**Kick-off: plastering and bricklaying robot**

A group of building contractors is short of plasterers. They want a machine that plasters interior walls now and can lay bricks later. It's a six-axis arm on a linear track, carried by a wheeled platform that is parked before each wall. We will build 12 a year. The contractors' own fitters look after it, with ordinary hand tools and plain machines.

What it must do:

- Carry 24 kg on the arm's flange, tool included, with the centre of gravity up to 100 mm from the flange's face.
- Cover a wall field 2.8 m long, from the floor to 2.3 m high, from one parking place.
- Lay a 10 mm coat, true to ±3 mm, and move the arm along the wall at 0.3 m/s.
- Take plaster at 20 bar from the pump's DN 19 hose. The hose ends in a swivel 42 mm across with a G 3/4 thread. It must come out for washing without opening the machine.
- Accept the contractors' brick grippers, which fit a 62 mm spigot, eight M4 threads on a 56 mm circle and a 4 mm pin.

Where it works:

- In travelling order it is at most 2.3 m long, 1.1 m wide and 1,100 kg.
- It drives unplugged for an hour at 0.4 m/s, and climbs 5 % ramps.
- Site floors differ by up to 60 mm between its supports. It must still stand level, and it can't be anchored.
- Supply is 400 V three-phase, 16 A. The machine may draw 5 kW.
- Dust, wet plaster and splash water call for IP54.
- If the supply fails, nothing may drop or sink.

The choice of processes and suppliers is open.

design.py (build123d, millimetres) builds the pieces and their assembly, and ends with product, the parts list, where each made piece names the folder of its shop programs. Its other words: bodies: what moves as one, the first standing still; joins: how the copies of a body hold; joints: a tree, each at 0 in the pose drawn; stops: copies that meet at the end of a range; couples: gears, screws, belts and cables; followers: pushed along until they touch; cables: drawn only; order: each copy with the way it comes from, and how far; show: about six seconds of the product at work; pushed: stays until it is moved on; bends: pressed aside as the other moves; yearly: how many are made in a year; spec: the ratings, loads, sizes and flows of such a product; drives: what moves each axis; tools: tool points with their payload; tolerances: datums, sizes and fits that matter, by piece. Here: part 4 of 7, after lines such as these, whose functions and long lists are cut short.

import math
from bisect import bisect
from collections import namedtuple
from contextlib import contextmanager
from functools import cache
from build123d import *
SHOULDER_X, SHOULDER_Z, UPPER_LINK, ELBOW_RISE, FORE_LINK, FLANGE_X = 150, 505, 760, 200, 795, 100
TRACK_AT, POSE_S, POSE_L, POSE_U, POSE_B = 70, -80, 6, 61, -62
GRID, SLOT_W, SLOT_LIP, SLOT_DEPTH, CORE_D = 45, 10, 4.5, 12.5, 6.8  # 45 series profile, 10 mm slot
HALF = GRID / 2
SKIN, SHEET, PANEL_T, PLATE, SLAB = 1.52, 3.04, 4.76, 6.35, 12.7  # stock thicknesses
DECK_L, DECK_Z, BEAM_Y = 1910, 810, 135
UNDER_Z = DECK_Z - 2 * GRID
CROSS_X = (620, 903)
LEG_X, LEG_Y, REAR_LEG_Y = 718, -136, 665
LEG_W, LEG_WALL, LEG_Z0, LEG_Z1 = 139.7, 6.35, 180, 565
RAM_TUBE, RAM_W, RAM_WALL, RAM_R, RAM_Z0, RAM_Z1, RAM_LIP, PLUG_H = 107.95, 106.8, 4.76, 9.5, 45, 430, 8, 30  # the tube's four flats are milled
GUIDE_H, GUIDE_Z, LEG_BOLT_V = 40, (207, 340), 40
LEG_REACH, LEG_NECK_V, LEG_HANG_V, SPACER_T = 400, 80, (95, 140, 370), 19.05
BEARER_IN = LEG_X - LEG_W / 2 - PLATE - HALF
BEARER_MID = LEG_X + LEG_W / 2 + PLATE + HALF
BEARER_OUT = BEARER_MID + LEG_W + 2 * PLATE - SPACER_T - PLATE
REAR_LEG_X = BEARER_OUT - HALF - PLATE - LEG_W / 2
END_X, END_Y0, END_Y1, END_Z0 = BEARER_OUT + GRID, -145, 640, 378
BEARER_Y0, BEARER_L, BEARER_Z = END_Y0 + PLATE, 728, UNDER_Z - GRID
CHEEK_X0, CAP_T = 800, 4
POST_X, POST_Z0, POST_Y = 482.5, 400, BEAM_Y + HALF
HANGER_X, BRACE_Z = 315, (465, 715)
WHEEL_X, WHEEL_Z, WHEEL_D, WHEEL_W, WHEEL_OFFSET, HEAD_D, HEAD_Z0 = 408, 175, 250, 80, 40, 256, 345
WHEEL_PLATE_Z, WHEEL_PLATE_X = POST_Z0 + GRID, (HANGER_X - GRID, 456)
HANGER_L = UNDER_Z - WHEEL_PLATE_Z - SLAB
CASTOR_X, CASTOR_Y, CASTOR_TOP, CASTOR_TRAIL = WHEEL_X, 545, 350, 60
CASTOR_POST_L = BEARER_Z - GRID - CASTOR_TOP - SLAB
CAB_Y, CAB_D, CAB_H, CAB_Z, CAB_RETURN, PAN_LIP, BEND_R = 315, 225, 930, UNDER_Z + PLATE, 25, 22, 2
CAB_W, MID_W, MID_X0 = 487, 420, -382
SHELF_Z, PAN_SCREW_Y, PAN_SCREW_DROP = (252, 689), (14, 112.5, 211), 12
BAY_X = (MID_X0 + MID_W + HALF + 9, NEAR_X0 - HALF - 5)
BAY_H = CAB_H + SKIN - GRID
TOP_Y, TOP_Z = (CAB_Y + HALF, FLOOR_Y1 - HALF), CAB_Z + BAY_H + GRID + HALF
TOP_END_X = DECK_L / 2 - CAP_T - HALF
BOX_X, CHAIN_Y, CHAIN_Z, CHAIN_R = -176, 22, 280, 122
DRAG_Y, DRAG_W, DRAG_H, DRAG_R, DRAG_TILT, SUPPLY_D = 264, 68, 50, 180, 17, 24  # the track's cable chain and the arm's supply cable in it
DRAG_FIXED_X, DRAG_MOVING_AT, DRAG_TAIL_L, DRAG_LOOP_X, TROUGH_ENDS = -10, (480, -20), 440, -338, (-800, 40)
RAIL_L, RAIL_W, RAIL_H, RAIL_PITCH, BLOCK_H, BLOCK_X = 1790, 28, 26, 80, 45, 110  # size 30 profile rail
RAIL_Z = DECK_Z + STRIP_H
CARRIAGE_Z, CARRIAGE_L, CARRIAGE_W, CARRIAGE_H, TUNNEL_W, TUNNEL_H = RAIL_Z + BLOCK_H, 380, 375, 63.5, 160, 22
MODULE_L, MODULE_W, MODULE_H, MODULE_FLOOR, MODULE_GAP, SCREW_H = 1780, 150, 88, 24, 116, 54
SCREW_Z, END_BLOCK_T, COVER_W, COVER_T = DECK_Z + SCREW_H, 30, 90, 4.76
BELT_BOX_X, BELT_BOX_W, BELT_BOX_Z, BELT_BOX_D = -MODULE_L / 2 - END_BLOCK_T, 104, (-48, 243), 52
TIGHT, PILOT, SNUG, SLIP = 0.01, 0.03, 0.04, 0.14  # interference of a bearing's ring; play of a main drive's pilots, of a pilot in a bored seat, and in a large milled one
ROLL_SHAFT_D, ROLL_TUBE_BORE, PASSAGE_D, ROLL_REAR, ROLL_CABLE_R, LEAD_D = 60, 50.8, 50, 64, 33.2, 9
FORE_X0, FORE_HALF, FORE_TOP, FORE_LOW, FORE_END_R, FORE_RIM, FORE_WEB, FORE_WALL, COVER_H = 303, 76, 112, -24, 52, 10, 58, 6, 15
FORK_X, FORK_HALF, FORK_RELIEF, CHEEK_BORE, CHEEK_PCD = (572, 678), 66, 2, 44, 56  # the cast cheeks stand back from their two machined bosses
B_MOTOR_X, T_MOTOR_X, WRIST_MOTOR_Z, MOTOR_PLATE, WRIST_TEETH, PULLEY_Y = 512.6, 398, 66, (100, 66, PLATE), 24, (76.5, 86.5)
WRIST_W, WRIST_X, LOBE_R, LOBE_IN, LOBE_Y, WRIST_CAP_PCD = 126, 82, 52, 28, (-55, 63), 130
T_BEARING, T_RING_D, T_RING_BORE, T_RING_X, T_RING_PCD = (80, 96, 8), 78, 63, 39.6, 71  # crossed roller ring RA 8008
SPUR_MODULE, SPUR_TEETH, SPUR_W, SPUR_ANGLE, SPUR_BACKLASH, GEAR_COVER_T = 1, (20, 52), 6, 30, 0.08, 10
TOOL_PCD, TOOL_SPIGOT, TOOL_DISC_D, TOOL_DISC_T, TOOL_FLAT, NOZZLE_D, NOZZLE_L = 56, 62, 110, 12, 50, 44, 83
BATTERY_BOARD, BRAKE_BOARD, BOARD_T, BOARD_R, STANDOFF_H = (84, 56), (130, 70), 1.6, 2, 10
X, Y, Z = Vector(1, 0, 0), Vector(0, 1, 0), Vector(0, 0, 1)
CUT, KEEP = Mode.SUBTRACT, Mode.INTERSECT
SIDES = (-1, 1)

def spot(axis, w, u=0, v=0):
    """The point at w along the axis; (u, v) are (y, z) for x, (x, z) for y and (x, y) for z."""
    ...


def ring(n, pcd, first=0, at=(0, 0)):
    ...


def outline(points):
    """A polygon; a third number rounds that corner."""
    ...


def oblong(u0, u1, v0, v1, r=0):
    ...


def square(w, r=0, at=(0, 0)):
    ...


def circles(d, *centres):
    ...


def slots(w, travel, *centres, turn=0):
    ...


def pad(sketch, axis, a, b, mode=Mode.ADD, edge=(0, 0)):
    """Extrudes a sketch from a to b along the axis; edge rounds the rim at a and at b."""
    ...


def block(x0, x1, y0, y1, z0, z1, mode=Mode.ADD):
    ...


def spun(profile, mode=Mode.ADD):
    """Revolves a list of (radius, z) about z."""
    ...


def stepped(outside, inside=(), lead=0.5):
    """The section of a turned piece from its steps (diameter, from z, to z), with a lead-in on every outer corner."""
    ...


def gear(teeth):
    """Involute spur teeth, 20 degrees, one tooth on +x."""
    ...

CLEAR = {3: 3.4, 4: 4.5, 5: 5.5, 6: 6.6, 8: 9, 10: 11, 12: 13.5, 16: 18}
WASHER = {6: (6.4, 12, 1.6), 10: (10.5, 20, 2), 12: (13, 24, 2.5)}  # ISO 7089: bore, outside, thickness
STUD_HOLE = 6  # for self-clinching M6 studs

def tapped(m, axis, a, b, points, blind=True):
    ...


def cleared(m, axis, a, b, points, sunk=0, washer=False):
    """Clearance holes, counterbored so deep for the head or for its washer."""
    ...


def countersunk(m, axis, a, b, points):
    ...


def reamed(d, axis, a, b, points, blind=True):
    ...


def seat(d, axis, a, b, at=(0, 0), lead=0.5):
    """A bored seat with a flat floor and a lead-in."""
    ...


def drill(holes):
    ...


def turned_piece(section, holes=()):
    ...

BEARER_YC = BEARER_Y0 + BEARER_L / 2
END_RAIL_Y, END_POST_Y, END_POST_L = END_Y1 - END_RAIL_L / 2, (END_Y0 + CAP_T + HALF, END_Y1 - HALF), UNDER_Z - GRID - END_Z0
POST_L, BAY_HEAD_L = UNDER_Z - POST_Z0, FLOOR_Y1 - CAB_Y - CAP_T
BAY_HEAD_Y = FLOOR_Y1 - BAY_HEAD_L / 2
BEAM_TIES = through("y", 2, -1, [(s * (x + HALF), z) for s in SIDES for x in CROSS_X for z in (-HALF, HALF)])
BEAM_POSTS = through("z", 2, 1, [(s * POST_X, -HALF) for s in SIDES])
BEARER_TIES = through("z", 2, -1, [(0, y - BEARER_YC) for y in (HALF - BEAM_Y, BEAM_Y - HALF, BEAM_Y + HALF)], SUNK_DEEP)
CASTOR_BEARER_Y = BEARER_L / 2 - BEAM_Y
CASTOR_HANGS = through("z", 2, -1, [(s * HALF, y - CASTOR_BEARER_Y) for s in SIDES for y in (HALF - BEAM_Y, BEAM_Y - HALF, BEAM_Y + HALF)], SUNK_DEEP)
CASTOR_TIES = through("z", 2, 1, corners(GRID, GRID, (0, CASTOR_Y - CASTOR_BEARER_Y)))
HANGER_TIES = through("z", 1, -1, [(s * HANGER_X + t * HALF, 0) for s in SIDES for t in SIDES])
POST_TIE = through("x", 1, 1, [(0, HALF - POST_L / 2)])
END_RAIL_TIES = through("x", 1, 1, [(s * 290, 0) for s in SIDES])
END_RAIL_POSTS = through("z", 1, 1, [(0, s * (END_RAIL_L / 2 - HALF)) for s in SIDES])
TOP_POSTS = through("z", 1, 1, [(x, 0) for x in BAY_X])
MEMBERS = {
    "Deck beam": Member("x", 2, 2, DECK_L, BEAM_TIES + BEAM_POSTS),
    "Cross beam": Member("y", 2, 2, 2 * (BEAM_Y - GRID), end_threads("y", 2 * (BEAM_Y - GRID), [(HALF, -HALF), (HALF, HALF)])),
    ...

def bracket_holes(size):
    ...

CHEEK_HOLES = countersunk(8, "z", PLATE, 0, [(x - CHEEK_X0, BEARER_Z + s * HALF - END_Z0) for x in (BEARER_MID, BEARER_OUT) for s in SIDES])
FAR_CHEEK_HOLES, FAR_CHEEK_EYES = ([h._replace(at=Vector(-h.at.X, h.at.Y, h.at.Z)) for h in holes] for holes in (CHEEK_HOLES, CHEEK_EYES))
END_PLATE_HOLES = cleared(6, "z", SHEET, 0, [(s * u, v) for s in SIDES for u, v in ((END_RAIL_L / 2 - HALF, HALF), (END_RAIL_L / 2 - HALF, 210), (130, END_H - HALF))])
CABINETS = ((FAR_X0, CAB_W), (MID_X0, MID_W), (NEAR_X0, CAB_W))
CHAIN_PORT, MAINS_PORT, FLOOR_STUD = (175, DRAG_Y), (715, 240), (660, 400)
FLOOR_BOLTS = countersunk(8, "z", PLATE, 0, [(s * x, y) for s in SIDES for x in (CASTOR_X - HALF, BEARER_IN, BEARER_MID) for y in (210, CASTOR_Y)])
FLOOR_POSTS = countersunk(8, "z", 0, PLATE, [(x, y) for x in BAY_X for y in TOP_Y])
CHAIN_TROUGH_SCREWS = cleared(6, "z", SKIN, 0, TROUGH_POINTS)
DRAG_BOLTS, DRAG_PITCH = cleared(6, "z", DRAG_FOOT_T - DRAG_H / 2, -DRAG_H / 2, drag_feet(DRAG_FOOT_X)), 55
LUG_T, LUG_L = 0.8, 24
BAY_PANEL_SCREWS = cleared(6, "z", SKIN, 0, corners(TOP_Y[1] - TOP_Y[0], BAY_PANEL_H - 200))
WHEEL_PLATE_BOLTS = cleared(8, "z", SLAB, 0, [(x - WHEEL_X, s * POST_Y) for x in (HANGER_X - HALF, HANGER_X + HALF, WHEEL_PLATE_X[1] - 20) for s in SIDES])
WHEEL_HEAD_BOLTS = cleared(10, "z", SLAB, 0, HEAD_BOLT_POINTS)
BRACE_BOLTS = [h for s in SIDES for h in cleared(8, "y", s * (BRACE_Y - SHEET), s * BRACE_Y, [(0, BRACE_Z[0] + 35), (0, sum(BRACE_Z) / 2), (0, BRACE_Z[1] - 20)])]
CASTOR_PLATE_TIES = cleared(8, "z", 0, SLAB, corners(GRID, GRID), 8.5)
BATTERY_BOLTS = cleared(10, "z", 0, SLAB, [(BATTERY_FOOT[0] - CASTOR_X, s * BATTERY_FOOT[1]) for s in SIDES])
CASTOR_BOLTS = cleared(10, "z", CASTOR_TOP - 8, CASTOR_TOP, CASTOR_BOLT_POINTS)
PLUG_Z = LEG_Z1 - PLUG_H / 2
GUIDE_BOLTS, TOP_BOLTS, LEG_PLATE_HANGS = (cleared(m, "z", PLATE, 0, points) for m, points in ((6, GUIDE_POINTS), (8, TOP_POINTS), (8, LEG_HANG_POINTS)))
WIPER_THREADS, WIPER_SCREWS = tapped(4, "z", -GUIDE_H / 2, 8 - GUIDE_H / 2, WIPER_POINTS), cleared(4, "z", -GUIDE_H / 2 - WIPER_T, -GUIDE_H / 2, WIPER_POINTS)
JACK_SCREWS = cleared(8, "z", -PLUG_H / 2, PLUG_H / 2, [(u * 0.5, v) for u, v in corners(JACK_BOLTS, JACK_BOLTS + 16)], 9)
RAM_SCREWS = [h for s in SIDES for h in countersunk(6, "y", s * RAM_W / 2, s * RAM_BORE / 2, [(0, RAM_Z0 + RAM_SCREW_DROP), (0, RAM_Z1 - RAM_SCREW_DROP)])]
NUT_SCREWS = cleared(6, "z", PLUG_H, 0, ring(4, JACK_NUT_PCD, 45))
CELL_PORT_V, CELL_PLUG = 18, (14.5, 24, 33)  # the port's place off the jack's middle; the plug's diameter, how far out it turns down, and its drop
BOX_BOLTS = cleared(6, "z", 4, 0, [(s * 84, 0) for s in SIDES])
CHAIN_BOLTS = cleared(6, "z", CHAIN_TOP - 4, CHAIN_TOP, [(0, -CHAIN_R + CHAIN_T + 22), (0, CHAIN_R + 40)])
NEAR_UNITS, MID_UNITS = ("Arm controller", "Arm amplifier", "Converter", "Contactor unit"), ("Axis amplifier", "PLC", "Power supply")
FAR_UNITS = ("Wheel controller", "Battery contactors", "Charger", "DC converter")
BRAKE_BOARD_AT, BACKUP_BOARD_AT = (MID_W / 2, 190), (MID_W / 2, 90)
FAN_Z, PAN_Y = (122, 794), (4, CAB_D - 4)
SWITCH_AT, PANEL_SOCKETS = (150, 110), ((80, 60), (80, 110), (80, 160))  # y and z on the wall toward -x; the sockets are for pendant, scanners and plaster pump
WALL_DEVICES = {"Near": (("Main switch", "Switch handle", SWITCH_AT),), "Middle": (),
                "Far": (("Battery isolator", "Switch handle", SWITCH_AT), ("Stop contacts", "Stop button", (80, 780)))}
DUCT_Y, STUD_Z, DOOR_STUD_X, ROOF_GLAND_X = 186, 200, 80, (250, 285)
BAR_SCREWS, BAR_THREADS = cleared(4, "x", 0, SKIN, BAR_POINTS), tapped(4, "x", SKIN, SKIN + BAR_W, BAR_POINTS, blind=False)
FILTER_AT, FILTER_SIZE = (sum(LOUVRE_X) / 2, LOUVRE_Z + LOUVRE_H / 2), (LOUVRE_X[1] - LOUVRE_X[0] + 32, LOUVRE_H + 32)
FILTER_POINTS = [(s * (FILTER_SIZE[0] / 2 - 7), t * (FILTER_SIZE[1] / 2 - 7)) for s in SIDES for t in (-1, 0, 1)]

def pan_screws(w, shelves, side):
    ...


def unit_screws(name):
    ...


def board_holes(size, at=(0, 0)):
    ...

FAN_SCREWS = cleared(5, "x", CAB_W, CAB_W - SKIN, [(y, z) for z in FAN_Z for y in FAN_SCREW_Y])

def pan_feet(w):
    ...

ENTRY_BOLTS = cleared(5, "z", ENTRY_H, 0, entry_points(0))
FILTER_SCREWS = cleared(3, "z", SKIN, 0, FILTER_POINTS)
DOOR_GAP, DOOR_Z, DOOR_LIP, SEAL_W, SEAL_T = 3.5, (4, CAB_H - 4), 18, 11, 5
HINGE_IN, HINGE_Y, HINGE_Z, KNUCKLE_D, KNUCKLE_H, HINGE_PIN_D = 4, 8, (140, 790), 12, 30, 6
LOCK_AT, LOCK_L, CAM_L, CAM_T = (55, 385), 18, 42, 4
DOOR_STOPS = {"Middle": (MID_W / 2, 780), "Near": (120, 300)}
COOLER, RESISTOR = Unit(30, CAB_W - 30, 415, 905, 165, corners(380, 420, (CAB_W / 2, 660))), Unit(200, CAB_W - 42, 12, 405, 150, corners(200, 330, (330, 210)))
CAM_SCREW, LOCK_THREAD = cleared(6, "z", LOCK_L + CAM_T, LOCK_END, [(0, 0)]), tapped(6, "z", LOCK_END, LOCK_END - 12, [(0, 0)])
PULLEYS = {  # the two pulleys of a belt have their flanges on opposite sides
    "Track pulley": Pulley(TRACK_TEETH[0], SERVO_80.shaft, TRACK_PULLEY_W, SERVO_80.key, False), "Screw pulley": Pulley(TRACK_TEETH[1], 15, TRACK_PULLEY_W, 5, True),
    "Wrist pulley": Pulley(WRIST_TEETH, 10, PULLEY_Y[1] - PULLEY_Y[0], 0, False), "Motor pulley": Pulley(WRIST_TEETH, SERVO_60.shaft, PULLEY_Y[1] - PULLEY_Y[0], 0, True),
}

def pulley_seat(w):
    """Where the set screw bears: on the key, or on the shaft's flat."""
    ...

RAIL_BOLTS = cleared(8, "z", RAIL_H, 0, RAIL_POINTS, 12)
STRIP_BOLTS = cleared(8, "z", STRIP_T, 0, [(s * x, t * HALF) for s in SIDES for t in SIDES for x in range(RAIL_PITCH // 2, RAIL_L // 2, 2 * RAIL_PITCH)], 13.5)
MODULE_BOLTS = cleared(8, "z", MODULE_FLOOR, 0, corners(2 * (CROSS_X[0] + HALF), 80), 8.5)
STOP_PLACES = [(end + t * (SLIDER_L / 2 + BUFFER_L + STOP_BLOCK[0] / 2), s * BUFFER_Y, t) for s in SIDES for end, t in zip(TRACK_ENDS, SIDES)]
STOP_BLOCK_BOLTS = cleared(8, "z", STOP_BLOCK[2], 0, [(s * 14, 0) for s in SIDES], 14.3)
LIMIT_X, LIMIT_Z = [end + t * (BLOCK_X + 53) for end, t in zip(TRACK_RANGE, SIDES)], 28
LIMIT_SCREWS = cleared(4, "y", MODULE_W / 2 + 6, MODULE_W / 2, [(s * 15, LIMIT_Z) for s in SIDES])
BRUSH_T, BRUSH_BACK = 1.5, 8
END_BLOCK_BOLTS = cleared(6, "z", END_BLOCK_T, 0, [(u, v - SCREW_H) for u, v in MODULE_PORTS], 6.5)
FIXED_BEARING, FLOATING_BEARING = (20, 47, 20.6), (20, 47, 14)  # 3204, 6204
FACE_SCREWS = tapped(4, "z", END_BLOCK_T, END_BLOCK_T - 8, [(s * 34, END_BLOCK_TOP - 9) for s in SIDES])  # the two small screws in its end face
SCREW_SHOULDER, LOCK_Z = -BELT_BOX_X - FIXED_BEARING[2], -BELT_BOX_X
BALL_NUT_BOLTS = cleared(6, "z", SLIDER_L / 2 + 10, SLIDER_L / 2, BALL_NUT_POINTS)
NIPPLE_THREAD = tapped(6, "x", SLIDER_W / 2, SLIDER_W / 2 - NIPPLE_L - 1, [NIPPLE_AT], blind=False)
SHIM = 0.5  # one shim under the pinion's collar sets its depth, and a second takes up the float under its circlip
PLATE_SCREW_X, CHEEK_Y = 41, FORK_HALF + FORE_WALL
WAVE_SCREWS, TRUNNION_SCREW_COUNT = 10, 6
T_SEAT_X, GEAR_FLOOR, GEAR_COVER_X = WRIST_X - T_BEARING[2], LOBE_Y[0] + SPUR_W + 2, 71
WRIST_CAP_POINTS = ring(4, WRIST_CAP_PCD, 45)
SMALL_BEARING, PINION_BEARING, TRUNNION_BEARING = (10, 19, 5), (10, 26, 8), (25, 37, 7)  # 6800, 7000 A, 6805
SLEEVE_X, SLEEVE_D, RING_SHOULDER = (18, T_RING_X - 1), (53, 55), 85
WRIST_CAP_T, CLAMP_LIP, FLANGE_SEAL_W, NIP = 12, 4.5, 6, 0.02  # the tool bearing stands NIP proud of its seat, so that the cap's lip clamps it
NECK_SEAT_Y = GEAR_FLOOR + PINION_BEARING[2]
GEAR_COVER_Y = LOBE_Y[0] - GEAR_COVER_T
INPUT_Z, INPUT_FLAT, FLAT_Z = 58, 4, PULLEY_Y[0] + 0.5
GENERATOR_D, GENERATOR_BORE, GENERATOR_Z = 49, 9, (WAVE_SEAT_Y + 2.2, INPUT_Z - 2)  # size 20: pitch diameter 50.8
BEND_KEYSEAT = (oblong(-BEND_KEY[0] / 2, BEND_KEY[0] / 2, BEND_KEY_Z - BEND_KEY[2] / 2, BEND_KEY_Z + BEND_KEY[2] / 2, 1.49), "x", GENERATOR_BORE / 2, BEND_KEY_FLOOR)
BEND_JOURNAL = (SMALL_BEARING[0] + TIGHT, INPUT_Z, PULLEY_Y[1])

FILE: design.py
def bend_shaft_section(grinding=0):
    (d, start, end), collar = BEND_JOURNAL, GENERATOR_Z[1] + 0.5
    return stepped([(GENERATOR_BORE - PILOT, GENERATOR_Z[0] + 1, collar), (12.5, collar, start), (d + 2 * grinding, start, end)], lead=0.3 + grinding)


def make_bend_shaft():  # plugs into the generator's keyed hub through the bore of the cheek
    with BuildPart() as p:
        spun(bend_shaft_section())
        pad(*BEND_KEYSEAT, CUT)
        block(INPUT_FLAT, 6, -6, 6, FLAT_Z, PULLEY_Y[1] + 1, CUT)
    return p.part


def bearing_pair(a, b):
    """The bore for a small bearing at each end, with a shoulder between them."""
    d, w = SMALL_BEARING[1] - TIGHT, SMALL_BEARING[2]
    return [(d, a, a + w), (16.5, a + w, b - w), (d, b - w, b)]


CENTRING_END = CHEEK_Y + 2
CENTRING_SECTION = stepped([(CHEEK_BORE - SNUG, INPUT_Z, CHEEK_Y), (48, CHEEK_Y, CENTRING_END)], bearing_pair(INPUT_Z, CENTRING_END), 0.3)


def make_centring_ring():  # bonded into the cheek with retaining compound, so that it doesn't squeeze its bearings
    return turned_piece(CENTRING_SECTION)


TRUNNION_Z, TRUNNION_SHOULDER = -GEAR_COVER_Y - TRUNNION_BEARING[2], 0.5 - GEAR_COVER_Y  # the gap takes up the tolerance of the fork
TRUNNION_SECTION = stepped([(TRUNNION_BEARING[0] - SNUG, TRUNNION_Z, TRUNNION_SHOULDER), (28, TRUNNION_SHOULDER, FORK_HALF), (CHEEK_BORE - SNUG, FORK_HALF, CHEEK_Y), (68, CHEEK_Y, FORE_HALF)],
                           bearing_pair(TRUNNION_Z, FORE_HALF), 0.3)
TRUNNION_SCREWS = countersunk(4, "z", FORE_HALF, CHEEK_Y, ring(TRUNNION_SCREW_COUNT, CHEEK_PCD))


def make_trunnion():  # its greased journal slides into the wrist's support bearing, which floats on it
    return turned_piece(TRUNNION_SECTION, TRUNNION_SCREWS)


SPUR_Z = (SHIM - GEAR_FLOOR, SHIM - GEAR_FLOOR + SPUR_W)
SPUR_JOURNAL = (SMALL_BEARING[0] + TIGHT, TRUNNION_Z, PULLEY_Y[1])
SPUR_BORE, SPUR_KEY, SPUR_KEY_FLOOR, SPUR_KEYWAY, SPUR_KEYWAY_W = 10 - TIGHT, (3, 3, SPUR_W), 3.2, 6.4, 3.06  # DIN 6885, keyway D10
SPUR_WHEEL_SECTION = stepped([(SPUR_MODULE * (SPUR_TEETH[1] + 2), *SPUR_Z)], [(SPUR_BORE, *SPUR_Z)], 0.4)


def spur_pinion_section(grinding=0):
    (d, start, end), tip, collar = SPUR_JOURNAL, SPUR_MODULE * (SPUR_TEETH[0] + 2) / 2, 6.25
    return [(tip, SPUR_Z[0]), (tip, SPUR_Z[1]), (collar + 0.6, SPUR_Z[1]), (collar, SPUR_Z[1] + 0.6), (collar, start),
            (d / 2 + grinding, start), (d / 2 + grinding, end - 0.4 - grinding), (d / 2 - 0.4, end), (0, end), (0, SPUR_Z[0])]


def make_spur_pinion():
    with BuildPart() as p:
        spun(spur_pinion_section())
        pad(square(40) - gear(SPUR_TEETH[0]), "z", *SPUR_Z, CUT)
        block(INPUT_FLAT, 6, -6, 6, FLAT_Z, PULLEY_Y[1] + 1, CUT)
    return p.part


def make_spur_wheel():
    with BuildPart() as p:
        spun(SPUR_WHEEL_SECTION)
        pad(gear(SPUR_TEETH[1]), "z", SPUR_Z[0] - 1, SPUR_Z[1] + 1, KEEP)
        block(0, SPUR_KEYWAY, -SPUR_KEYWAY_W / 2, SPUR_KEYWAY_W / 2, *SPUR_Z, CUT)
    return p.part


# The tool pinion runs in two angular contact bearings, face to face, that take its thrust of 1.5 kN rated and 2.3 kN peak against the body and the gear cover.
# An end screw clamps both inner rings, the spur wheel and two shims, which set the preload, to the pinion's collar.
PINION_END = SPUR_Z[1] + SHIM + PINION_BEARING[2]
END_WASHER_SECTION = stepped([(PINION_BEARING[0] - 0.1, -2.3, 0), (14, 0, 1.5)], lead=0)
END_SCREW, PINION_THREAD = countersunk(4, "z", 1.5, -2.3, [(0, 0)]), tapped(4, "z", PINION_END - 2.5, PINION_END - 12.5, [(0, 0)])


def make_tool_pinion():
    z, r, end = -NECK_SEAT_Y, (PINION_BEARING[0] + TIGHT) / 2, PINION_END - 2.5
    with BuildPart() as p:
        spun([(0, 25), (7.4, 25), (8.2, 29), (8.2, z - 3), (6.5, z - 3), (6.5, z), (r, z), (r, end - 0.3), (r - 0.3, end), (0, end)])
        pad(oblong(-1.5, 1.5, *SPUR_Z, 1.49), "x", SPUR_KEY_FLOOR, 6, CUT)
        drill(PINION_THREAD)
    return p.part


def shim_ring(bore, outside, t=SHIM):
    return turned_piece(stepped([(outside, 0, t)], [(bore + 0.1, 0, t)], 0))


def make_end_washer():
    return turned_piece(END_WASHER_SECTION, END_SCREW)


# on the flange axis: z runs from the wrist's middle to the tool; x is left, y up
T_RING_END, T_RING_POINTS = WRIST_X - 0.2, ring(10, T_RING_PCD)
T_RING_BOLTS, T_RING_THREADS = cleared(4, "z", FLANGE_X - 4, WRIST_X, T_RING_POINTS, 4.4), tapped(4, "z", T_RING_END, T_RING_END - 12, T_RING_POINTS)
TOOL_POINTS, TOOL_DOWEL = ring(8, TOOL_PCD, 22.5), [(0, TOOL_PCD / 2)]
SEAL_END = WRIST_X + CLAMP_LIP + FLANGE_SEAL_W
FLANGE_SECTION = stepped([(T_RING_BORE - PILOT, T_SEAT_X + 1, WRIST_X), (RING_SHOULDER, WRIST_X, SEAL_END + 0.5), (100, SEAL_END + 0.5, FLANGE_X - 4), (TOOL_SPIGOT, FLANGE_X - 4, FLANGE_X)],
                         [(PASSAGE_D, T_SEAT_X + 1, FLANGE_X)], 0.3)
FLANGE_HOLES = T_RING_BOLTS + tapped(4, "z", FLANGE_X, FLANGE_X - 8, TOOL_POINTS) + reamed(4, "z", FLANGE_X, FLANGE_X - 6, TOOL_DOWEL)
SLEEVE_SECTION = stepped([(SLEEVE_D[0] - 0.06, *SLEEVE_X), (SLEEVE_D[1], SLEEVE_X[1], T_SEAT_X)], [(PASSAGE_D, SLEEVE_X[0], T_SEAT_X)], 0.3)


def make_wrist_sleeve():  # bonded into the wrist body; with the seal that runs on it, it closes the gear room against the hose's passage
    return turned_piece(SLEEVE_SECTION)


def make_tool_ring_gear():  # centred in the bearing by its own journal, set to the pinion by a shim, and screwed from its back, so that its tooth face is whole
    back = T_SEAT_X - SHIM
    return turned_piece(stepped([(T_RING_D, T_RING_X, back - 3.5), (RING_SHOULDER, back - 3.5, back), (T_BEARING[0] + TIGHT, back, T_RING_END)], [(T_RING_BORE, T_RING_X, T_RING_END)], 0), T_RING_THREADS)


def make_tool_flange():  # the arm's tool face: 62 spigot, 50 bore, eight M4 and a 4 mm pin hole on 56
    return turned_piece(FLANGE_SECTION, FLANGE_HOLES)


WRIST_CAP_SCREWS = cleared(5, "z", WRIST_X + WRIST_CAP_T, WRIST_X, WRIST_CAP_POINTS, 5.5)
WRIST_CAP_HOLES = (WRIST_CAP_SCREWS + seat(102, "z", WRIST_X + WRIST_CAP_T, SEAL_END) + seat(100, "z", SEAL_END, WRIST_X + CLAMP_LIP)
                   + seat(91, "z", WRIST_X + CLAMP_LIP, WRIST_X, lead=0))


def make_wrist_cap():  # its lip holds the bearing's outer ring against 120 N m of tilt, at about 25 MPa
    with BuildPart() as p:
        pad(square(WRIST_W, 38), "z", WRIST_X, WRIST_X + WRIST_CAP_T)
        drill(WRIST_CAP_HOLES)
    return p.part


# ================================================================ plastering head
TOOL_FACE, SWIVEL_SHANK = FLANGE_X + TOOL_DISC_T, (32, 27, 10)
TOOL_DISC_SECTION = stepped([(TOOL_DISC_D, FLANGE_X - 3, TOOL_FACE)], [(TOOL_SPIGOT + SNUG, FLANGE_X - 3, FLANGE_X), (25, FLANGE_X, TOOL_FACE)])
TOOL_SCREWS = cleared(4, "z", TOOL_FACE, FLANGE_X, TOOL_POINTS, 2.5)
HOLDER_POINTS = [(s * 13, FLANGE_X + 4.5) for s in SIDES]
CATCH_X, CATCH_TRAVEL, GROOVES, GROOVE_D = 40, 3, 20, 4  # the nozzle's catch: its thumb screw's place, how far it slides out, and the grooves that it locks into
TOOL_DISC_HOLES = TOOL_SCREWS + tapped(5, "z", TOOL_FACE, TOOL_FACE - 8, [(CATCH_X, 0)]) + reamed(4, "z", FLANGE_X, FLANGE_X + 6, TOOL_DOWEL) + tapped(6, "x", -TOOL_FLAT, 11 - TOOL_FLAT, HOLDER_POINTS)
# The pump's DN 19 hose comes through the arm's 50 mm passage with a swivel crimped on its end. The swivel's flats sit in the disc, and the nozzle screws on to its
# G 3/4 thread by hand and holds it, and a catch in its grooves keeps it from working loose; with the nozzle off, hose and swivel draw out backward for washing. Pump and hose are not part of the robot
G34_D, G34_PITCH, G34_DRILL, G34_DEPTH = 26.44, 1.814, 24.6, 14
TAIL_END, SWIVEL_Z, SWIVEL_END, GASKET_T, HOSE_BORE, THROAT_D, MOUTH_D = 56, FLANGE_X - 16, TOOL_FACE + 17, 2, 15, 12, 24
GASKET_FLOOR, THROAT_Z, NOZZLE_END = SWIVEL_END + GASKET_T - 0.3, TOOL_FACE + 30, TOOL_FACE + NOZZLE_L
NOZZLE_SECTION = (stepped([(NOZZLE_D, TOOL_FACE, NOZZLE_END)])[:-2]
                  + [(MOUTH_D / 2, NOZZLE_END), (MOUTH_D / 2, NOZZLE_END - 12), (THROAT_D / 2, NOZZLE_END - 12), (THROAT_D / 2, THROAT_Z + 0.9), (HOSE_BORE / 2, THROAT_Z),
                     (HOSE_BORE / 2, GASKET_FLOOR), (G34_DRILL / 2, GASKET_FLOOR), (G34_DRILL / 2, TOOL_FACE)])
BLADE_END, BLADE_OVERHANG = 252, 21  # the thin blade stands out beyond its holder, and only it meets the wall
HOLDER_SCREWS = cleared(6, "x", -TOOL_FLAT - PLATE, -TOOL_FLAT, HOLDER_POINTS)
BLADE_POINTS = [(s * 46, BLADE_END - BLADE_OVERHANG - 9) for s in SIDES]
BLADE_SCREWS = cleared(6, "x", -TOOL_FLAT, -TOOL_FLAT - PLATE - SKIN, BLADE_POINTS)


def swivel_shank(play=0):
    length, width, r = SWIVEL_SHANK
    return oblong(-(length + play) / 2, (length + play) / 2, -(width + play) / 2, (width + play) / 2, r)


def make_swivel_body():
    with BuildPart() as p:
        spun(stepped([(42, SWIVEL_Z, FLANGE_X), (G34_D, FLANGE_X, TOOL_FACE + 11), (23, TOOL_FACE + 11, SWIVEL_END)],
                     [(24.1, SWIVEL_Z, SWIVEL_Z + 5), (30.1, SWIVEL_Z + 5, SWIVEL_Z + 12), (HOSE_BORE, SWIVEL_Z + 12, SWIVEL_END)], 0))
        pad(swivel_shank() - circles(HOSE_BORE), "z", FLANGE_X, TOOL_FACE - 0.5)
    return p.part


def make_swivel_tail():  # the hose lies between its tail and its crimped ferrule
    with BuildPart() as p:
        spun(stepped([(37, TAIL_END, SWIVEL_Z - 0.5), (24, SWIVEL_Z - 0.5, SWIVEL_Z + 5.05), (30, SWIVEL_Z + 5.05, SWIVEL_Z + 11.95)], [(HOSE_BORE, TAIL_END, SWIVEL_Z + 11.95)], 0))
        spun(stepped([(31, TAIL_END, SWIVEL_Z - 3)], [(19, TAIL_END, SWIVEL_Z - 3)], 0), CUT)
    return p.part


def make_nozzle_gasket():
    return turned_piece(stepped([(24, 0, GASKET_T)], [(HOSE_BORE, 0, GASKET_T)], 0))


def make_tool_disc():
    with BuildPart() as p:
        spun(TOOL_DISC_SECTION)
        block(-TOOL_DISC_D, -TOOL_FLAT, -50, 50, 0, TOOL_FACE, CUT)
        pad(swivel_shank(0.2), "z", FLANGE_X, TOOL_FACE, CUT)
        drill(TOOL_DISC_HOLES)
    return p.part


def make_nozzle():
    with BuildPart() as p:
        spun(NOZZLE_SECTION)
        pad(circles(G34_D), "z", TOOL_FACE, TOOL_FACE + G34_DEPTH, CUT)
        pad(circles(GROOVE_D, *ring(GROOVES, NOZZLE_D - 1)), "z", TOOL_FACE, TOOL_FACE + 6, CUT)
    return p.part


def make_nozzle_catch():  # with its thumb screw loosened it slides out of the groove
    with BuildPart() as p:
        pad(outline([(19.9, -1.6, 1.5), (19.9, 1.6, 1.5), (24, 1.6), (24, 6), (50, 6, 3), (50, -6, 3), (24, -6), (24, -1.6)]), "z", 0, SHEET)
        pad(slots(CLEAR[5], CATCH_TRAVEL, (CATCH_X - CATCH_TRAVEL / 2, 0)), "z", 0, SHEET, CUT)
    return p.part


def holder_outline(z0, z1):
    half = lambda z: 48 + 20 * (z - FLANGE_X + 3) / (BLADE_END - FLANGE_X + 3)
    return outline([(-half(z0), z0, 3), (half(z0), z0, 3), (half(z1), z1, 2), (-half(z1), z1, 2)])


def make_blade():
    with BuildPart() as p:
        pad(holder_outline(TOOL_FACE + 1, BLADE_END), "x", -TOOL_FLAT - PLATE - SKIN, -TOOL_FLAT - PLATE)
        drill(BLADE_SCREWS)
    return p.part


def make_blade_holder():
    with BuildPart() as p:
        pad(holder_outline(FLANGE_X - 3, BLADE_END - BLADE_OVERHANG), "x", -TOOL_FLAT - PLATE, -TOOL_FLAT)
        pad(oblong(-29, 29, TOOL_FACE + 6, 186, 14), "x", -TOOL_FLAT - PLATE, -TOOL_FLAT, CUT)
        drill(HOLDER_SCREWS + BLADE_SCREWS)
    return p.part


# ================================================================ standard fasteners (the shank points to -z)
# Screws and nuts on the arm, the track, the legs and the wheels get medium threadlocker; those of the reducers are class 12.9.
SCREW_KINDS = {"Cap screw": "ISO4762", "Button screw": "ISO7380", "Countersunk screw": "ISO10642", "Hexagon bolt": "ISO4017", "Set screw": "ISO4026"}
CAP_HEAD, BUTTON_HEAD = {3: 5.5, 4: 7, 5: 8.5, 6: 10, 8: 13, 10: 16, 12: 18}, {3: 5.7, 4: 7.6, 5: 9.5, 6: 10.5, 8: 14}
KEY_SIZE = {3: 2.5, 4: 3, 5: 4, 6: 5, 8: 6, 10: 8, 12: 10}


def screw(kind, m, length):
    r, tip = m / 2, min(0.12 * m, 0.6)
    with BuildPart() as p:
        shank = [(0, -length), (r - tip, -length), (r, tip - length)]
        if kind == "Cap screw":
            spun(shank + [(r, 0), (CAP_HEAD[m] / 2, 0), (CAP_HEAD[m] / 2, 0.9 * m), (CAP_HEAD[m] / 2 - 0.1 * m, m), (0, m)])
            pad(outline(ring(6, KEY_SIZE[m] * 1.155)), "z", 0.45 * m, m, CUT)
        elif kind == "Button screw":
            spun(shank + [(r, 0), (BUTTON_HEAD[m] / 2, 0), (BUTTON_HEAD[m] / 2, 0.08 * m), (0.45 * BUTTON_HEAD[m], 0.22 * m), (0.4 * m, 0.55 * m), (0, 0.55 * m)])
            pad(outline(ring(6, 0.72 * m)), "z", 0.22 * m, m, CUT)
        elif kind == "Countersunk screw":
            spun(shank + [(r, -0.62 * m), (1.12 * m, 0), (0, 0)])
            pad(outline(ring(6, 0.72 * m)), "z", -0.44 * m, 0, CUT)
        elif kind == "Hexagon bolt":
            spun(shank + [(r, 0), (0, 0)])
            pad(outline(ring(6, 1.732 * m)), "z", 0, 0.625 * m)
        else:
            spun(shank + [(r, 0), (0, 0)])
            pad(outline(ring(6, 0.577 * m)), "z", -0.39 * length, 0, CUT)
    return p.part


def tapping_screw():
    return turned_piece([(0, -9.5), (0.4, -9.5), (2.1, -6.14), (2.1, 0), (4, 0), (4, 2), (2.6, 3.49), (0, 3.49)])


def dowel(d, length):
    return turned_piece(stepped([(d, 0, length)], lead=0.1 * d))


DIAMOND_LAND, DIAMOND_PLAY, DIAMOND_FLANK = {8: 1.6, 12: 2.5}, 0.04, 30  # width of the lands; how far the head is under size; angle of its four flats
DIAMOND_PRESS = 0.02  # its p6 shank is so much over size


def diamond_pin(d, length):  # its head bears on two lands, at +y and -y; it is pressed in with x pointing to the pilot or dowel that it works with
    head, land, slope = d - DIAMOND_PLAY, DIAMOND_LAND[d], math.tan(math.radians(DIAMOND_FLANK))
    tip = (math.sqrt(head**2 - land**2) + land / slope) / 2
    with BuildSketch() as relief:
        Circle(tip + 1)
        add(outline([(tip * slope, 0), (0, tip), (-tip * slope, 0), (0, -tip)]), mode=CUT)
    with BuildPart() as p:
        spun(stepped([(d + DIAMOND_PRESS, 0, length / 2), (head, length / 2, length)], lead=0.1 * d))
        pad(relief.sketch, "z", length / 2, length, CUT)
    return p.part


def washer(m):
    bore, outside, t = WASHER[m]
    return turned_piece(stepped([(outside, 0, t)], [(bore, 0, t)], 0))


def stud():
    return turned_piece([(0, 0), (STUD_HOLE / 2, 0), (STUD_HOLE / 2, 14.4), (2.4, 15), (0, 15)])


def standoff():
    return turned_piece(stepped([(4.2, 0, STANDOFF_H)], [(3, 0, STANDOFF_H)], 0))


# ================================================================ where each copy sits, and the order in which they go together
places, bodies, joins, pending, members, named, lugs = {}, {"frame": []}, [], [[]], [], {}, {}


def frame(at, z_dir, x_dir=None):
    return Plane(Vector(at), x_dir=x_dir, z_dir=z_dir).location


def point(place, *p):
    return (place * Pos(*p)).position


def way(place, v):
    return point(place, Vector(v)) - place.position


def numbers(v):
    return [round(c, 4) for c in v]


def copy(name, place, body="frame"):
    places.setdefault(name, []).append(place)
    bodies.setdefault(body, []).append(f"{name}-{len(places[name])}")
    return bodies[body][-1]


def step(names, side=None, travel=0):
    pending[-1].append({"put": names, **({"from": numbers(side), "travel": travel} if side is not None else {})})


def put(name, place, body="frame", side=None, travel=0):
    """One copy in a step of its own; side is the way it comes from, in the copy's own axes."""
    step([made := copy(name, place, body)], side and way(place, side), travel)
    return made


@contextmanager
def group(name, side, travel):
    """What is built aside and then goes in as one."""
    pending.append([])
    yield
    steps = pending.pop()
    pending[-1].append({"group": name, "steps": steps})
    step(["@" + name], side, travel)


def member(name, place, side=None, travel=0):
    """A profile; its slot nuts are slid in before it is fitted."""
    made = put(name, place, "frame", side, travel)
    members.append((made, place, MEMBERS[name], pending[-1], pending[-1][-1], []))
    return made


def slot_nut_at(m, at, inward):
    for made, place, spec, _, _, nuts in members:
        local, half = point(place.inverse(), at + inward), spot(spec.axis, spec.length / 2, spec.nu * HALF, spec.nv * HALF)
        if all(abs(a) < b for a, b in zip(local, half)):
            return nuts.append(copy(f"Slot nut M{m}", frame(at, -inward, way(place, spot(spec.axis, 1)))))
    raise ValueError(f"no slot at {at}")


def fasten(holes, place, length, body="frame", kind="Cap screw", slot=None, then=()):
    """A screw in each hole; slot: it goes into a slot nut, so far behind the hole's end; then: its further way out."""
    for toward in dict.fromkeys(tuple(h.way) for h in holes):
        inward, names = way(place, toward), []
        for h in (h for h in holes if tuple(h.way) == toward):
            names.append(copy(f"{kind} M{h.m}x{length}" if h.m else "Tapping screw", frame(point(place, h.at + h.way * h.sunk), -inward), body))
            if slot is not None:
                slot_nut_at(h.m, point(place, h.at + h.way * (h.depth + slot)), inward)
        travel = length + max(h.sunk for h in holes) + 2
        pending[-1].append({"put": names, "path": [numbers(v) for v in (-inward * travel, *then)]}) if then else step(names, -inward, travel)


def fasten_on_washers(holes, place, length, body):
    m, inward = holes[0].m, way(place, holes[0].way)
    step([copy(f"Washer M{m}", frame(point(place, h.at + h.way * h.sunk), -inward), body) for h in holes], -inward, holes[0].sunk + 2)
    fasten([h._replace(sunk=h.sunk - WASHER[m][2]) for h in holes], place, length, body)


def fasten_bracket(size, place, out=-Y):
    for h in bracket_holes(size):
        fasten([h], place, 16, slot=0, then=[way(place, h.way * -36), out * 100])


def set_screw(place, flat, z, length, body):
    put(f"Set screw M4x{length}", place * frame((flat + length, 0, z), X), body, Z, 30)


def fit_pulley(name, place, body, length):
    put(name, place, body, Z, 40)
    set_screw(place, pulley_seat(PULLEYS[name]), PULLEYS[name].width / 2, length, body)


def bearing(name, place, inner_body, outer_body, side, travel=30):
    rings = copy(f"{name} inner", place, inner_body), copy(f"{name} outer", place, outer_body)
    step(list(rings), way(place, side), travel)
    return rings


def motor(name, place, body, rotor, side=None, travel=0):
    parts = copy(name, place, body), copy(f"{name} rotor", place, rotor)
    step(list(parts), side and way(place, side), travel)
    return parts


def press(*pairs):
    joins.extend([a, b, "press"] for a, b in pairs)


def glue(a, b):
    joins.append([a, b, "glue"])


def snap(clip, host):
    joins.append([clip, host, "snap"])


def earthed(name, place, t, body="frame"):
    """A stud of its own, masked when the sheet is coated; place: the sheet's far face, with +x the way of the wire."""
    press((put("Earth stud", place, body, -Z, 20), f"{name}-1"))
    put("Earth lug", place * Pos(0, 0, t), body, Z, 20)
    put("Nut M6", place * Pos(0, 0, t + LUG_T), body, Z, 20)
    lugs[name] = place * Pos(LUG_L, 0, t + 2.5)


DOORWAY = Y * (CAB_D + 20)


def gland(name, nut, place, depth):
    put(name, place, "frame", Z, 20)
    put(nut, place * Pos(0, 0, -depth), "frame", -Z, 20)


def device(inside, outside, place, body="frame"):
    """place: the sheet's inner face, +z outward. In a cabinet the inner part comes in through the doorway."""
    pending[-1].append({"put": [copy(inside, place, body)], "path": [numbers(v) for v in (way(place, Z * -45), *[DOORWAY] * (body == "frame"))]})
    put(outside, place, body, Z, 20)


def capped(host, at, outward):
    press((put("End cap", frame(at, outward, Z), "frame", Z, 20), host))


def turn(side):
    """Half a turn about z for the far end or the rear."""
    return Rot(0, 0, 90 - 90 * side)


def standoffs(points, sheet, place, body):
    """place: the sheet's outer face, +z inward."""
    posts = [copy("Standoff", place * Pos(*p), body) for p in points]
    step(posts, way(place, -Z), 15)
    press(*[(post, sheet) for post in posts])


def board_on_standoffs(name, size, sheet, place, body):
    standoffs(board_holes(size), sheet, place, body)
    put(name, place * Pos(0, 0, STANDOFF_H), body, Z, 60)
    fasten(cleared(3, "z", STANDOFF_H + BOARD_T, STANDOFF_H, board_holes(size)), place, 6, body)


# ---------------------------------------------------------------- deck
beams = [Pos(0, -s * BEAM_Y, DECK_Z - GRID) * turn(s) for s in (1, -1)]
member("Deck beam", beams[0])
for s in SIDES:
    for x in CROSS_X:
        member("Cross beam", Pos(s * x, 0, DECK_Z - GRID) * turn(s), Z, 100)
fasten(BEAM_TIES, beams[0], 100)
member("Deck beam", beams[1], -Y, 50)
fasten(BEAM_TIES, beams[1], 100)
for s in SIDES:
    for x, shift, ties in ((BEARER_IN, GRID, BEARER_TIES[1:2]), (BEARER_MID, 0, BEARER_TIES[::2]), (BEARER_OUT, 0, BEARER_TIES[::2])):
        member("Bearer", place := Pos(s * x, BEARER_YC + shift, BEARER_Z), -Z, 100)
        fasten(ties, place, 80, slot=0)
    put("Large bracket", place := frame((s * BEARER_OUT, BEAM_Y + GRID, UNDER_Z), -Z, Y), "frame", -Z, 100)
    fasten_bracket(88, place, s * X)
    member("Castor bearer", place := Pos(s * CASTOR_X, CASTOR_BEARER_Y, BEARER_Z), -Z, 100)
    fasten(CASTOR_HANGS, place, 80, slot=0)
    axle = Pos(s * CASTOR_X, CASTOR_Y, 0)
    member("Castor post", axle * Pos(0, 0, CASTOR_TOP + SLAB + CASTOR_POST_L / 2), Y, 200)
    fasten(CASTOR_TIES, place, 100)
    put("Castor plate", place := axle * Pos(0, 0, CASTOR_TOP) * turn(s), "frame", -Z, 30)
    fasten(CASTOR_PLATE_TIES, place, 25)
    end = "near" if s > 0 else "far"
    step([copy("Castor top", axle), copy("Castor fork", axle, f"{end} castor"), copy("Castor wheel", axle * frame((CASTOR_TRAIL, 0, WHEEL_Z), Y), f"{end} castor wheel")], Y, 250)
    fasten(CASTOR_BOLTS, axle, 20)

# ---------------------------------------------------------------- lower frame and drive wheels
for beam, t in zip(beams, SIDES):
    with group(f"lower frame {'front' if t < 0 else 'rear'}", t * Y, 100):
        member("Frame rail", Pos(0, t * POST_Y, POST_Z0 + HALF))
        for s in SIDES:
            member("Frame post", place := Pos(s * POST_X, t * POST_Y, POST_Z0 + POST_L / 2) * turn(s), X, 30)
            fasten(POST_TIE, place, 50)
    fasten(BEAM_POSTS, beam, 100)
for s in SIDES:
    put("Wheel plate", place := Pos(s * WHEEL_X, 0, WHEEL_PLATE_Z) * turn(s), "frame", -s * Y, 400)
    fasten([h for h in WHEEL_PLATE_BOLTS if h.at.X > 0], place, 22, slot=0)
    put("Frame brace", place := Pos(s * POST_X, 0, 0) * turn(s), "frame", X, 60)
    fasten(BRACE_BOLTS, place, 12, slot=0)
    # A hanger post stands on each end of the wheel plate and takes the wheel's load straight up into the deck beam. At the rear the castor bearer takes the place of its outer bracket.
    for side in SIDES:
        member("Hanger post", Pos(s * HANGER_X, side * POST_Y, UNDER_Z - HANGER_L / 2), side * Y, 80)
        for t in SIDES if side < 0 else [-s]:
            put("Large bracket", place := Pos(s * HANGER_X + t * GRID, side * POST_Y, UNDER_Z) * turn(t), "frame", side * t * Y, 80)
            fasten_bracket(88, place, side * Y)
for side in SIDES:
    fasten(HANGER_TIES, Pos(0, side * POST_Y, POST_Z0 + HALF), 60)
for s, end in zip(SIDES, ("far", "near")):
    axle = Pos(s * WHEEL_X, 0, 0)
    hub = axle * frame((0, WHEEL_OFFSET, WHEEL_Z), Y)
    step([copy("Steering head", axle * turn(s)), copy("Wheel motors", axle * turn(s)), copy("Wheel gearbox", axle, f"{end} steering"), copy("Brake cap", axle * frame((0, -102, WHEEL_Z), -Y), f"{end} steering"),
          copy("Wheel hub", hub, f"{end} wheel"), copy("Tyre", hub, f"{end} wheel")], -Z, 300)
    fasten(WHEEL_HEAD_BOLTS, axle * Pos(0, 0, WHEEL_PLATE_Z) * turn(s), 30, then=[Z * 13, X * -s * 220, -Y * 400])
put("Junction box", BOX_AT := Pos(BOX_X, POST_Y, WHEEL_PLATE_Z), "frame", Y, 250)
fasten(BOX_BOLTS, BOX_AT, 12, slot=0)
put("Battery", BATTERY_ON := Pos(0, CASTOR_Y, CASTOR_TOP + SLAB), "frame", Y, 400)
for s in SIDES:
    fasten(BATTERY_BOLTS, Pos(s * CASTOR_X, CASTOR_Y, CASTOR_TOP) * turn(s), 30)

# ---------------------------------------------------------------- legs
LEGS = [(s, t, Pos(s * (REAR_LEG_X if t > 0 else LEG_X), REAR_LEG_Y if t > 0 else LEG_Y, 0)) for t in SIDES for s in SIDES]

for n, (s, t, axis) in enumerate(LEGS, 1):
    leg, jack, ram = axis * turn(-t), axis * turn(s), f"ram {n}"
    plates = [leg * frame((k * LEG_W / 2 - PLATE * (k < 0), 0, 0), X, Y) for k in SIDES]
    outside = lambda holes, k: [h._replace(at=h.at - Z * PLATE, way=Z) for h in holes] if k < 0 else holes
    with group(f"leg {n}", t * Y, 600):
        step([copy("Jack case", jack), copy("Jack motor", jack), copy("Cell plug", Pos(0, -t * CELL_PORT_V, 0) * jack), copy("Jack screw", jack, f"jack screw {n}"), copy("Jack nut", leg, ram)])
        put("Leg top", place := leg * Pos(0, 0, PLUG_Z), "frame", -Z, 280)
        fasten(JACK_SCREWS, place, 35)
        put("Ram head", place := leg * Pos(0, 0, RAM_Z1) * Rot(180, 0, 0), ram, Z, 140)
        fasten(NUT_SCREWS, place, 40, ram)
        tube = put("Ram", leg, ram, -Z, 130)
        for k in SIDES:
            glue(put("Window plug", leg * turn(k), ram, X, 10), tube)
        put("Ram sole", leg * Pos(0, 0, RAM_Z0), ram, -Z, 40)
        fasten(RAM_SCREWS, leg, 16, ram, "Countersunk screw")
        for z in GUIDE_Z[::-1]:
            with group(f"guide {n} at {z}", -Z, z):
                guide = put("Leg guide", place := leg * Pos(0, 0, z))
                glue(put("Guide liner", place, "frame", Z, GUIDE_H + 5), guide)
                if z == GUIDE_Z[0]:
                    put("Ram wiper", place, "frame", -Z, 10)
                    fasten(WIPER_SCREWS, place, 10, kind="Button screw")
        put("Leg housing", leg, "frame", -Z, 540)
        for k, plate in zip(SIDES, plates):
            put("Leg plate", plate, "frame", Y * -1, 600)
            for bolts, length in ((GUIDE_BOLTS, 20), (TOP_BOLTS, 25)):
                fasten(outside(bolts, k), plate, length, kind="Button screw")
        put("Foot", leg, ram, -Z, 40)
    for k, plate in zip(SIDES, plates):
        spaced = t > 0 and k == s
        if spaced:
            for v in LEG_HANG_V:
                put("Leg spacer", plate * Pos(v, BEARER_Z, -SPACER_T if k > 0 else PLATE), "frame", Y, 100)
        fasten(outside(LEG_PLATE_HANGS, -k if not spaced else k), plate, 35 if spaced else 16, slot=SPACER_T * spaced)
put("Hanging chain", HANGING_AT := Pos(BEARER_MID, CHAIN_Y, 0), "frame", X, 250)
fasten(CHAIN_BOLTS, HANGING_AT, 12, slot=0)

# ---------------------------------------------------------------- ends and floor
for s in SIDES:
    rail = Pos(s * END_X, END_RAIL_Y, UNDER_Z - HALF) * turn(s)
    with group(f"{'near' if s > 0 else 'far'} end", s * X, 80):
        host = member("End rail", rail)
        for y in END_POST_Y:
            member("End post", Pos(s * END_X, y, END_Z0 + END_POST_L / 2), -Z, 30)
        fasten(END_RAIL_POSTS, rail, 50)
        capped(host, (s * END_X, END_Y0 + CAP_T, UNDER_Z - HALF), -Y)
    fasten(END_RAIL_TIES, rail, 40, slot=0)
    put("End plate", place := frame((s * (END_X + HALF), END_RAIL_Y, END_Z0), s * X, s * Y), "frame", Z, 30)
    fasten(END_PLATE_HOLES, place, 12, kind="Button screw", slot=0)
    put("Near cheek" if s > 0 else "Far cheek", place := frame((s * CHEEK_X0, BEARER_Y0, END_Z0), -Y, X), "frame", Z, 100)
    fasten(CHEEK_HOLES if s > 0 else FAR_CHEEK_HOLES, place, 25, kind="Countersunk screw")
floor = Pos(0, 0, UNDER_Z)
with group("floor", Z, 150):
    put("Floor plate", floor)
    earthed("Floor plate", floor * frame((*FLOOR_STUD, PLATE), -Z, Y), PLATE)
    gland("Mains gland", "Mains gland nut", floor * frame((*MAINS_PORT, 0), -Z, X), PLATE + 7)
    snap(put("Floor grommet", floor * Pos(*CHAIN_PORT), "frame", Z, 20), "Floor plate-1")
    put("Chain trough", place := floor * Pos(0, 0, PLATE), "frame", Z, 50)
    fasten(CHAIN_TROUGH_SCREWS[:2], place, 8)
    put("Chain foot", DRAG_FIXED := place * Pos(DRAG_FIXED_X, DRAG_Y, SKIN + DRAG_H / 2), "frame", Z, 60)
    fasten(DRAG_BOLTS, DRAG_FIXED, 12)
    for x in BAY_X:
        for y in TOP_Y:
            member("Bay post", Pos(x, y, CAB_Z + BAY_H / 2), Z, 30)
    fasten(FLOOR_POSTS, floor, 25, kind="Countersunk screw")
    put("Bay panel", place := frame((BAY_X[0] - HALF, sum(TOP_Y) / 2, CAB_Z + BAY_H / 2), -X, -Y), "frame", Z, 30)
    fasten(BAY_PANEL_SCREWS, place, 10, kind="Button screw", slot=0)
fasten(FLOOR_BOLTS, floor, 16, kind="Countersunk screw", slot=0)

# ---------------------------------------------------------------- cabinets and their top frame
DOORS = {}
for (x0, w), name, units, shelves in zip(CABINETS, ("Far", "Middle", "Near"), (FAR_UNITS, MID_UNITS, NEAR_UNITS), ((), (), SHELF_Z)):
    cabinet, pan_name, leaf = Pos(x0, CAB_Y, CAB_Z), "Wide pan" if w == CAB_W else "Narrow pan", f"{name.lower()} door"
    hung = cabinet * Pos(0, CAB_D + DOOR_GAP, 0)
    hinges, lock = [hung * Pos(w - HINGE_IN, HINGE_Y, z) for z in HINGE_Z], hung * frame((LOCK_AT[0], 0, LOCK_AT[1]), -Y, -X)
    DOORS[name] = hung, hinges[0], lock, w
    with group(f"{name.lower()} cabinet", Z, 1000):
        shell = put(f"{name} cabinet", cabinet)
        knuckles = [put("Frame knuckle", place, "frame", Y, 20) for place in hinges]
        joins.extend([knuckle, shell, "weld"] for knuckle in knuckles)  # MAG fillets, before the sheet is coated
        earthed(f"{name} cabinet", cabinet * frame((0, DUCT_Y, STUD_Z), X, -Z), SKIN)
        for k, z in enumerate((0, *shelves, CAB_H)):
            if shelves and k % 2:
                step([copy(part, cabinet * Pos(w - SKIN, 0, FAN_Z[k // 2])) for part in ("Fan", "Fan mat")], Z, CAB_H)
            place = cabinet * Pos(w, 0, z) * Rot(0, 180, 0) if z else cabinet
            sheet = put(pan_name, place, "frame", -Z, CAB_H + 30 - z if z else 40)
            if z in shelves:
                snap(put("Port grommet", place * Pos(w / 2, 0, 0), "frame", Z, 15), sheet)
        glue(put(f"{name} roof", cabinet * Pos(0, 0, CAB_H), "frame", Z, 20), sheet)
        for x in ROOF_GLAND_X * bool(shelves):
            gland("Roof gland", "Roof gland nut", cabinet * Pos(x, DUCT_Y, CAB_H + SKIN), SKIN + 5)
        fasten([h for s in SIDES for h in pan_screws(w, shelves, s)], cabinet, 9.5)
        fasten(FAN_SCREWS * bool(shelves), cabinet, 10, kind="Button screw")
        pending[-1].append({"put": [copy("Earth bar", cabinet)], "path": [numbers(X * 45), numbers(DOORWAY)]})
        fasten(BAR_SCREWS, cabinet, 10, kind="Button screw")
        if name == "Far":
            standoffs(FILTER_POINTS, shell, place := cabinet * frame(spot("y", 0, *FILTER_AT), Y, -X), "frame")
            for part, height in (("Louvre mat", SKIN), ("Filter frame", STANDOFF_H)):
                pending[-1].append({"put": [copy(part, place * Pos(0, 0, height))], "path": [numbers(v) for v in (Y * 20, X * 40, DOORWAY)]})
            fasten(FILTER_SCREWS, place * Pos(0, 0, STANDOFF_H), 6)
        if name == "Near":
            glue(put("Rating plate", cabinet, "frame", X, 10), shell)
        for inside, outside, at in (*[("Panel socket", "Socket cap", at) for at in PANEL_SOCKETS * bool(shelves)], *WALL_DEVICES[name]):
            device(inside, outside, cabinet * frame((SKIN, *at), -X, Y))
        for unit_name in units:
            put(unit_name, cabinet, "frame", Y, CAB_D + 20)
            fasten(unit_screws(unit_name), cabinet, 10, kind="Button screw")
        if name == "Middle":
            BRAKE_AT, BACKUP_AT = (cabinet * frame((x, 0, z), Y, -X) for x, z in (BRAKE_BOARD_AT, BACKUP_BOARD_AT))
            board_on_standoffs("Brake board", BRAKE_BOARD, shell, BRAKE_AT, "frame")
            board_on_standoffs("Battery board", BATTERY_BOARD, shell, BACKUP_AT, "frame")
    fasten(pan_feet(w), cabinet, 8, then=[Z * PAN_LIP, DOORWAY])
    entry = cabinet * Pos(w / 2, 0, SKIN)
    pending[-1].append({"put": [copy("Entry frame", entry), copy(f"{name} entry seal", entry)], "path": [numbers(Z * PAN_LIP), numbers(DOORWAY)]})
    fasten(ENTRY_BOLTS, entry, 20, then=[Z * PAN_LIP, DOORWAY])
    with group(leaf, Y, 150):
        sheet = put(f"{name} door", hung, leaf)
        joins.extend([put("Door knuckle", place, leaf, X, 20), sheet, "weld"] for place in hinges)
        earthed(f"{name} door", hung * frame((w - DOOR_STUD_X, SKIN, STUD_Z), -Y, -Z), SKIN, leaf)
        glue(put("Wide seal" if w == CAB_W else "Narrow seal", hung, leaf, -Y, 20), sheet)
        step([copy("Lock housing", lock, leaf), copy("Lock insert", lock, cam := f"{name.lower()} lock")], Y, 30)
        put("Lock ring", lock, leaf, Z, 30)
        put("Lock cam", lock, cam, Z, 30)
        fasten(CAM_SCREW, lock, 10, cam, "Button screw")
        if name == "Near":
            for unit_name, u in (("Cooler", COOLER), ("Resistor unit", RESISTOR)):
                put(unit_name, hung, leaf, Y, 20)
                fasten(cleared(6, "y", 0, SKIN, u.screws), hung, 12, leaf, "Button screw")
        if name in DOOR_STOPS:
            device("Stop contacts", "Stop button", hung * frame(spot("y", 0, *DOOR_STOPS[name]), Y, X), leaf)
    # the door comes in ajar, is hooked behind the return by its cam and swung on to its hinges
    pending[-1][-1] = {"put": ["@" + leaf], "turn": {"at": numbers(point(cabinet, CAB_RETURN, CAB_D, 0)), "axis": numbers(Z), "angle": 12}, "path": [numbers(X * 14), numbers(Y * 150)]}
    for place, knuckle in zip(hinges, knuckles):
        press((put("Hinge pin", place, "frame", Z, 65), knuckle))
for x in BAY_X:
    capped(member("Bay head", Pos(x, BAY_HEAD_Y, TOP_Z - GRID), Z, 60), (x, CAB_Y + CAP_T, TOP_Z - GRID), -Y)
rails = [Pos(0, y, TOP_Z) for y in TOP_Y]
with group("top frame", Z, 60):
    hosts = [member("Front top rail", rails[0])]
    for s in SIDES:
        member("Top end rail", Pos(s * TOP_END_X, sum(TOP_Y) / 2, TOP_Z), Y, 30)
    hosts.append(member("Rear top rail", rails[1], Y, 30))
    for host, rail, y in zip(hosts, rails, TOP_Y):
        fasten(MEMBERS[host[:-2]].holes[2:], rail, 50)
        for s in SIDES:
            capped(host, (s * (DECK_L / 2 - CAP_T), y, TOP_Z), s * X)
for rail in rails:
    fasten(TOP_POSTS, rail, 100)
for x, s in zip(BAY_X, (1, -1)):
    put("Small bracket", place := Pos(x + s * HALF, TOP_Y[0], TOP_Z - HALF) * turn(s), "frame", -s * Y, 60)
    fasten_bracket(42, place)

# ---------------------------------------------------------------- track
module, spindle = Pos(0, 0, DECK_Z), frame((0, 0, SCREW_Z), -X, -Y)
slider, carriage, belt_box = Pos(TRACK_AT, 0, 0) * spindle, Pos(TRACK_AT, 0, CARRIAGE_Z), spindle * Pos(0, 0, -BELT_BOX_X)
put("Module body", module, "frame", Z, 100)
fasten(MODULE_BOLTS, module, 25, slot=0)
for x, y, t in STOP_PLACES:
    stop = put("Stop block", place := module * Pos(x, y, MODULE_FLOOR) * turn(t), "frame", Z, 80)
    fasten(STOP_BLOCK_BOLTS, place, 50)
    glue(put("Buffer", place, "frame", Z, 80), stop)
for x in LIMIT_X:
    put("Limit switch", place := module * Pos(x, 0, 0), "frame", Y, 20)
    fasten(LIMIT_SCREWS, place, 16)
for s in SIDES:
    put("Rail strip", place := Pos(0, s * BEAM_Y, DECK_Z) * turn(-s), "frame", -Y, 80)
    fasten(STRIP_BOLTS, place, 25, slot=0)
    put("Rail", place := Pos(0, s * BEAM_Y, RAIL_Z), "frame", Z, 40)
    fasten(RAIL_BOLTS, place, 30)
    for t in SIDES:
        put("Guide block", Pos(TRACK_AT + t * BLOCK_X, s * BEAM_Y, RAIL_Z), "carriage", X, RAIL_L / 2 + 200)
far_end, near_end = (frame((s * MODULE_L / 2, 0, SCREW_Z), s * X, s * Y) for s in SIDES)
with group("ball screw", Z, 100):  # both bearings are pressed on by their inner rings on the bench, with the screw's other end on the anvil
    step([copy("Ball screw", spindle, "ball screw"), copy("Ball nut", slider, "carriage")])
    put("Slider", slider, "carriage", -Z, 950)
    fasten(BALL_NUT_BOLTS, slider, 20, "carriage")
    glue(put("Glide pad", slider, "carriage", Y, 30), "Slider-1")
    put("Grease nipple", slider * frame(NIPPLE_THREAD[0].at, X), "carriage", Z, 15)
    with group("fixed end", way(spindle, Z), 100):  # its bearing goes into the block first, pressed by the outer ring
        put("Far block", far_end)
        rings = bearing("Fixed bearing", spindle * Pos(0, 0, SCREW_SHOULDER), "ball screw", "frame", Z)
    press((rings[0], "Ball screw-1"), (rings[1], "Far block-1"))
    put("Lock nut", spindle * Pos(0, 0, LOCK_Z), "ball screw", Z, 50)
    rings = bearing("Floating bearing", spindle * Pos(0, 0, -MODULE_L / 2 - 2 - FLOATING_BEARING[2]), "ball screw", "frame", -Z)
    press((rings[0], "Ball screw-1"))
fasten(END_BLOCK_BOLTS, far_end, 40)
put("Near block", near_end, "frame", Z, 100)
fasten(END_BLOCK_BOLTS, near_end, 40)
fasten(FACE_SCREWS, near_end, 6, kind="Button screw")
with group("module cover", Z, 30):
    cover = put("Module cover", place := module * Pos(0, 0, MODULE_H - COVER_T))
    for s in SIDES:
        glue(put("Brush strip", place * Pos(0, 0, -BRUSH_T / 2) * Rot(90 - 90 * s, 0, 0), "frame", -s * Z, 10), cover)
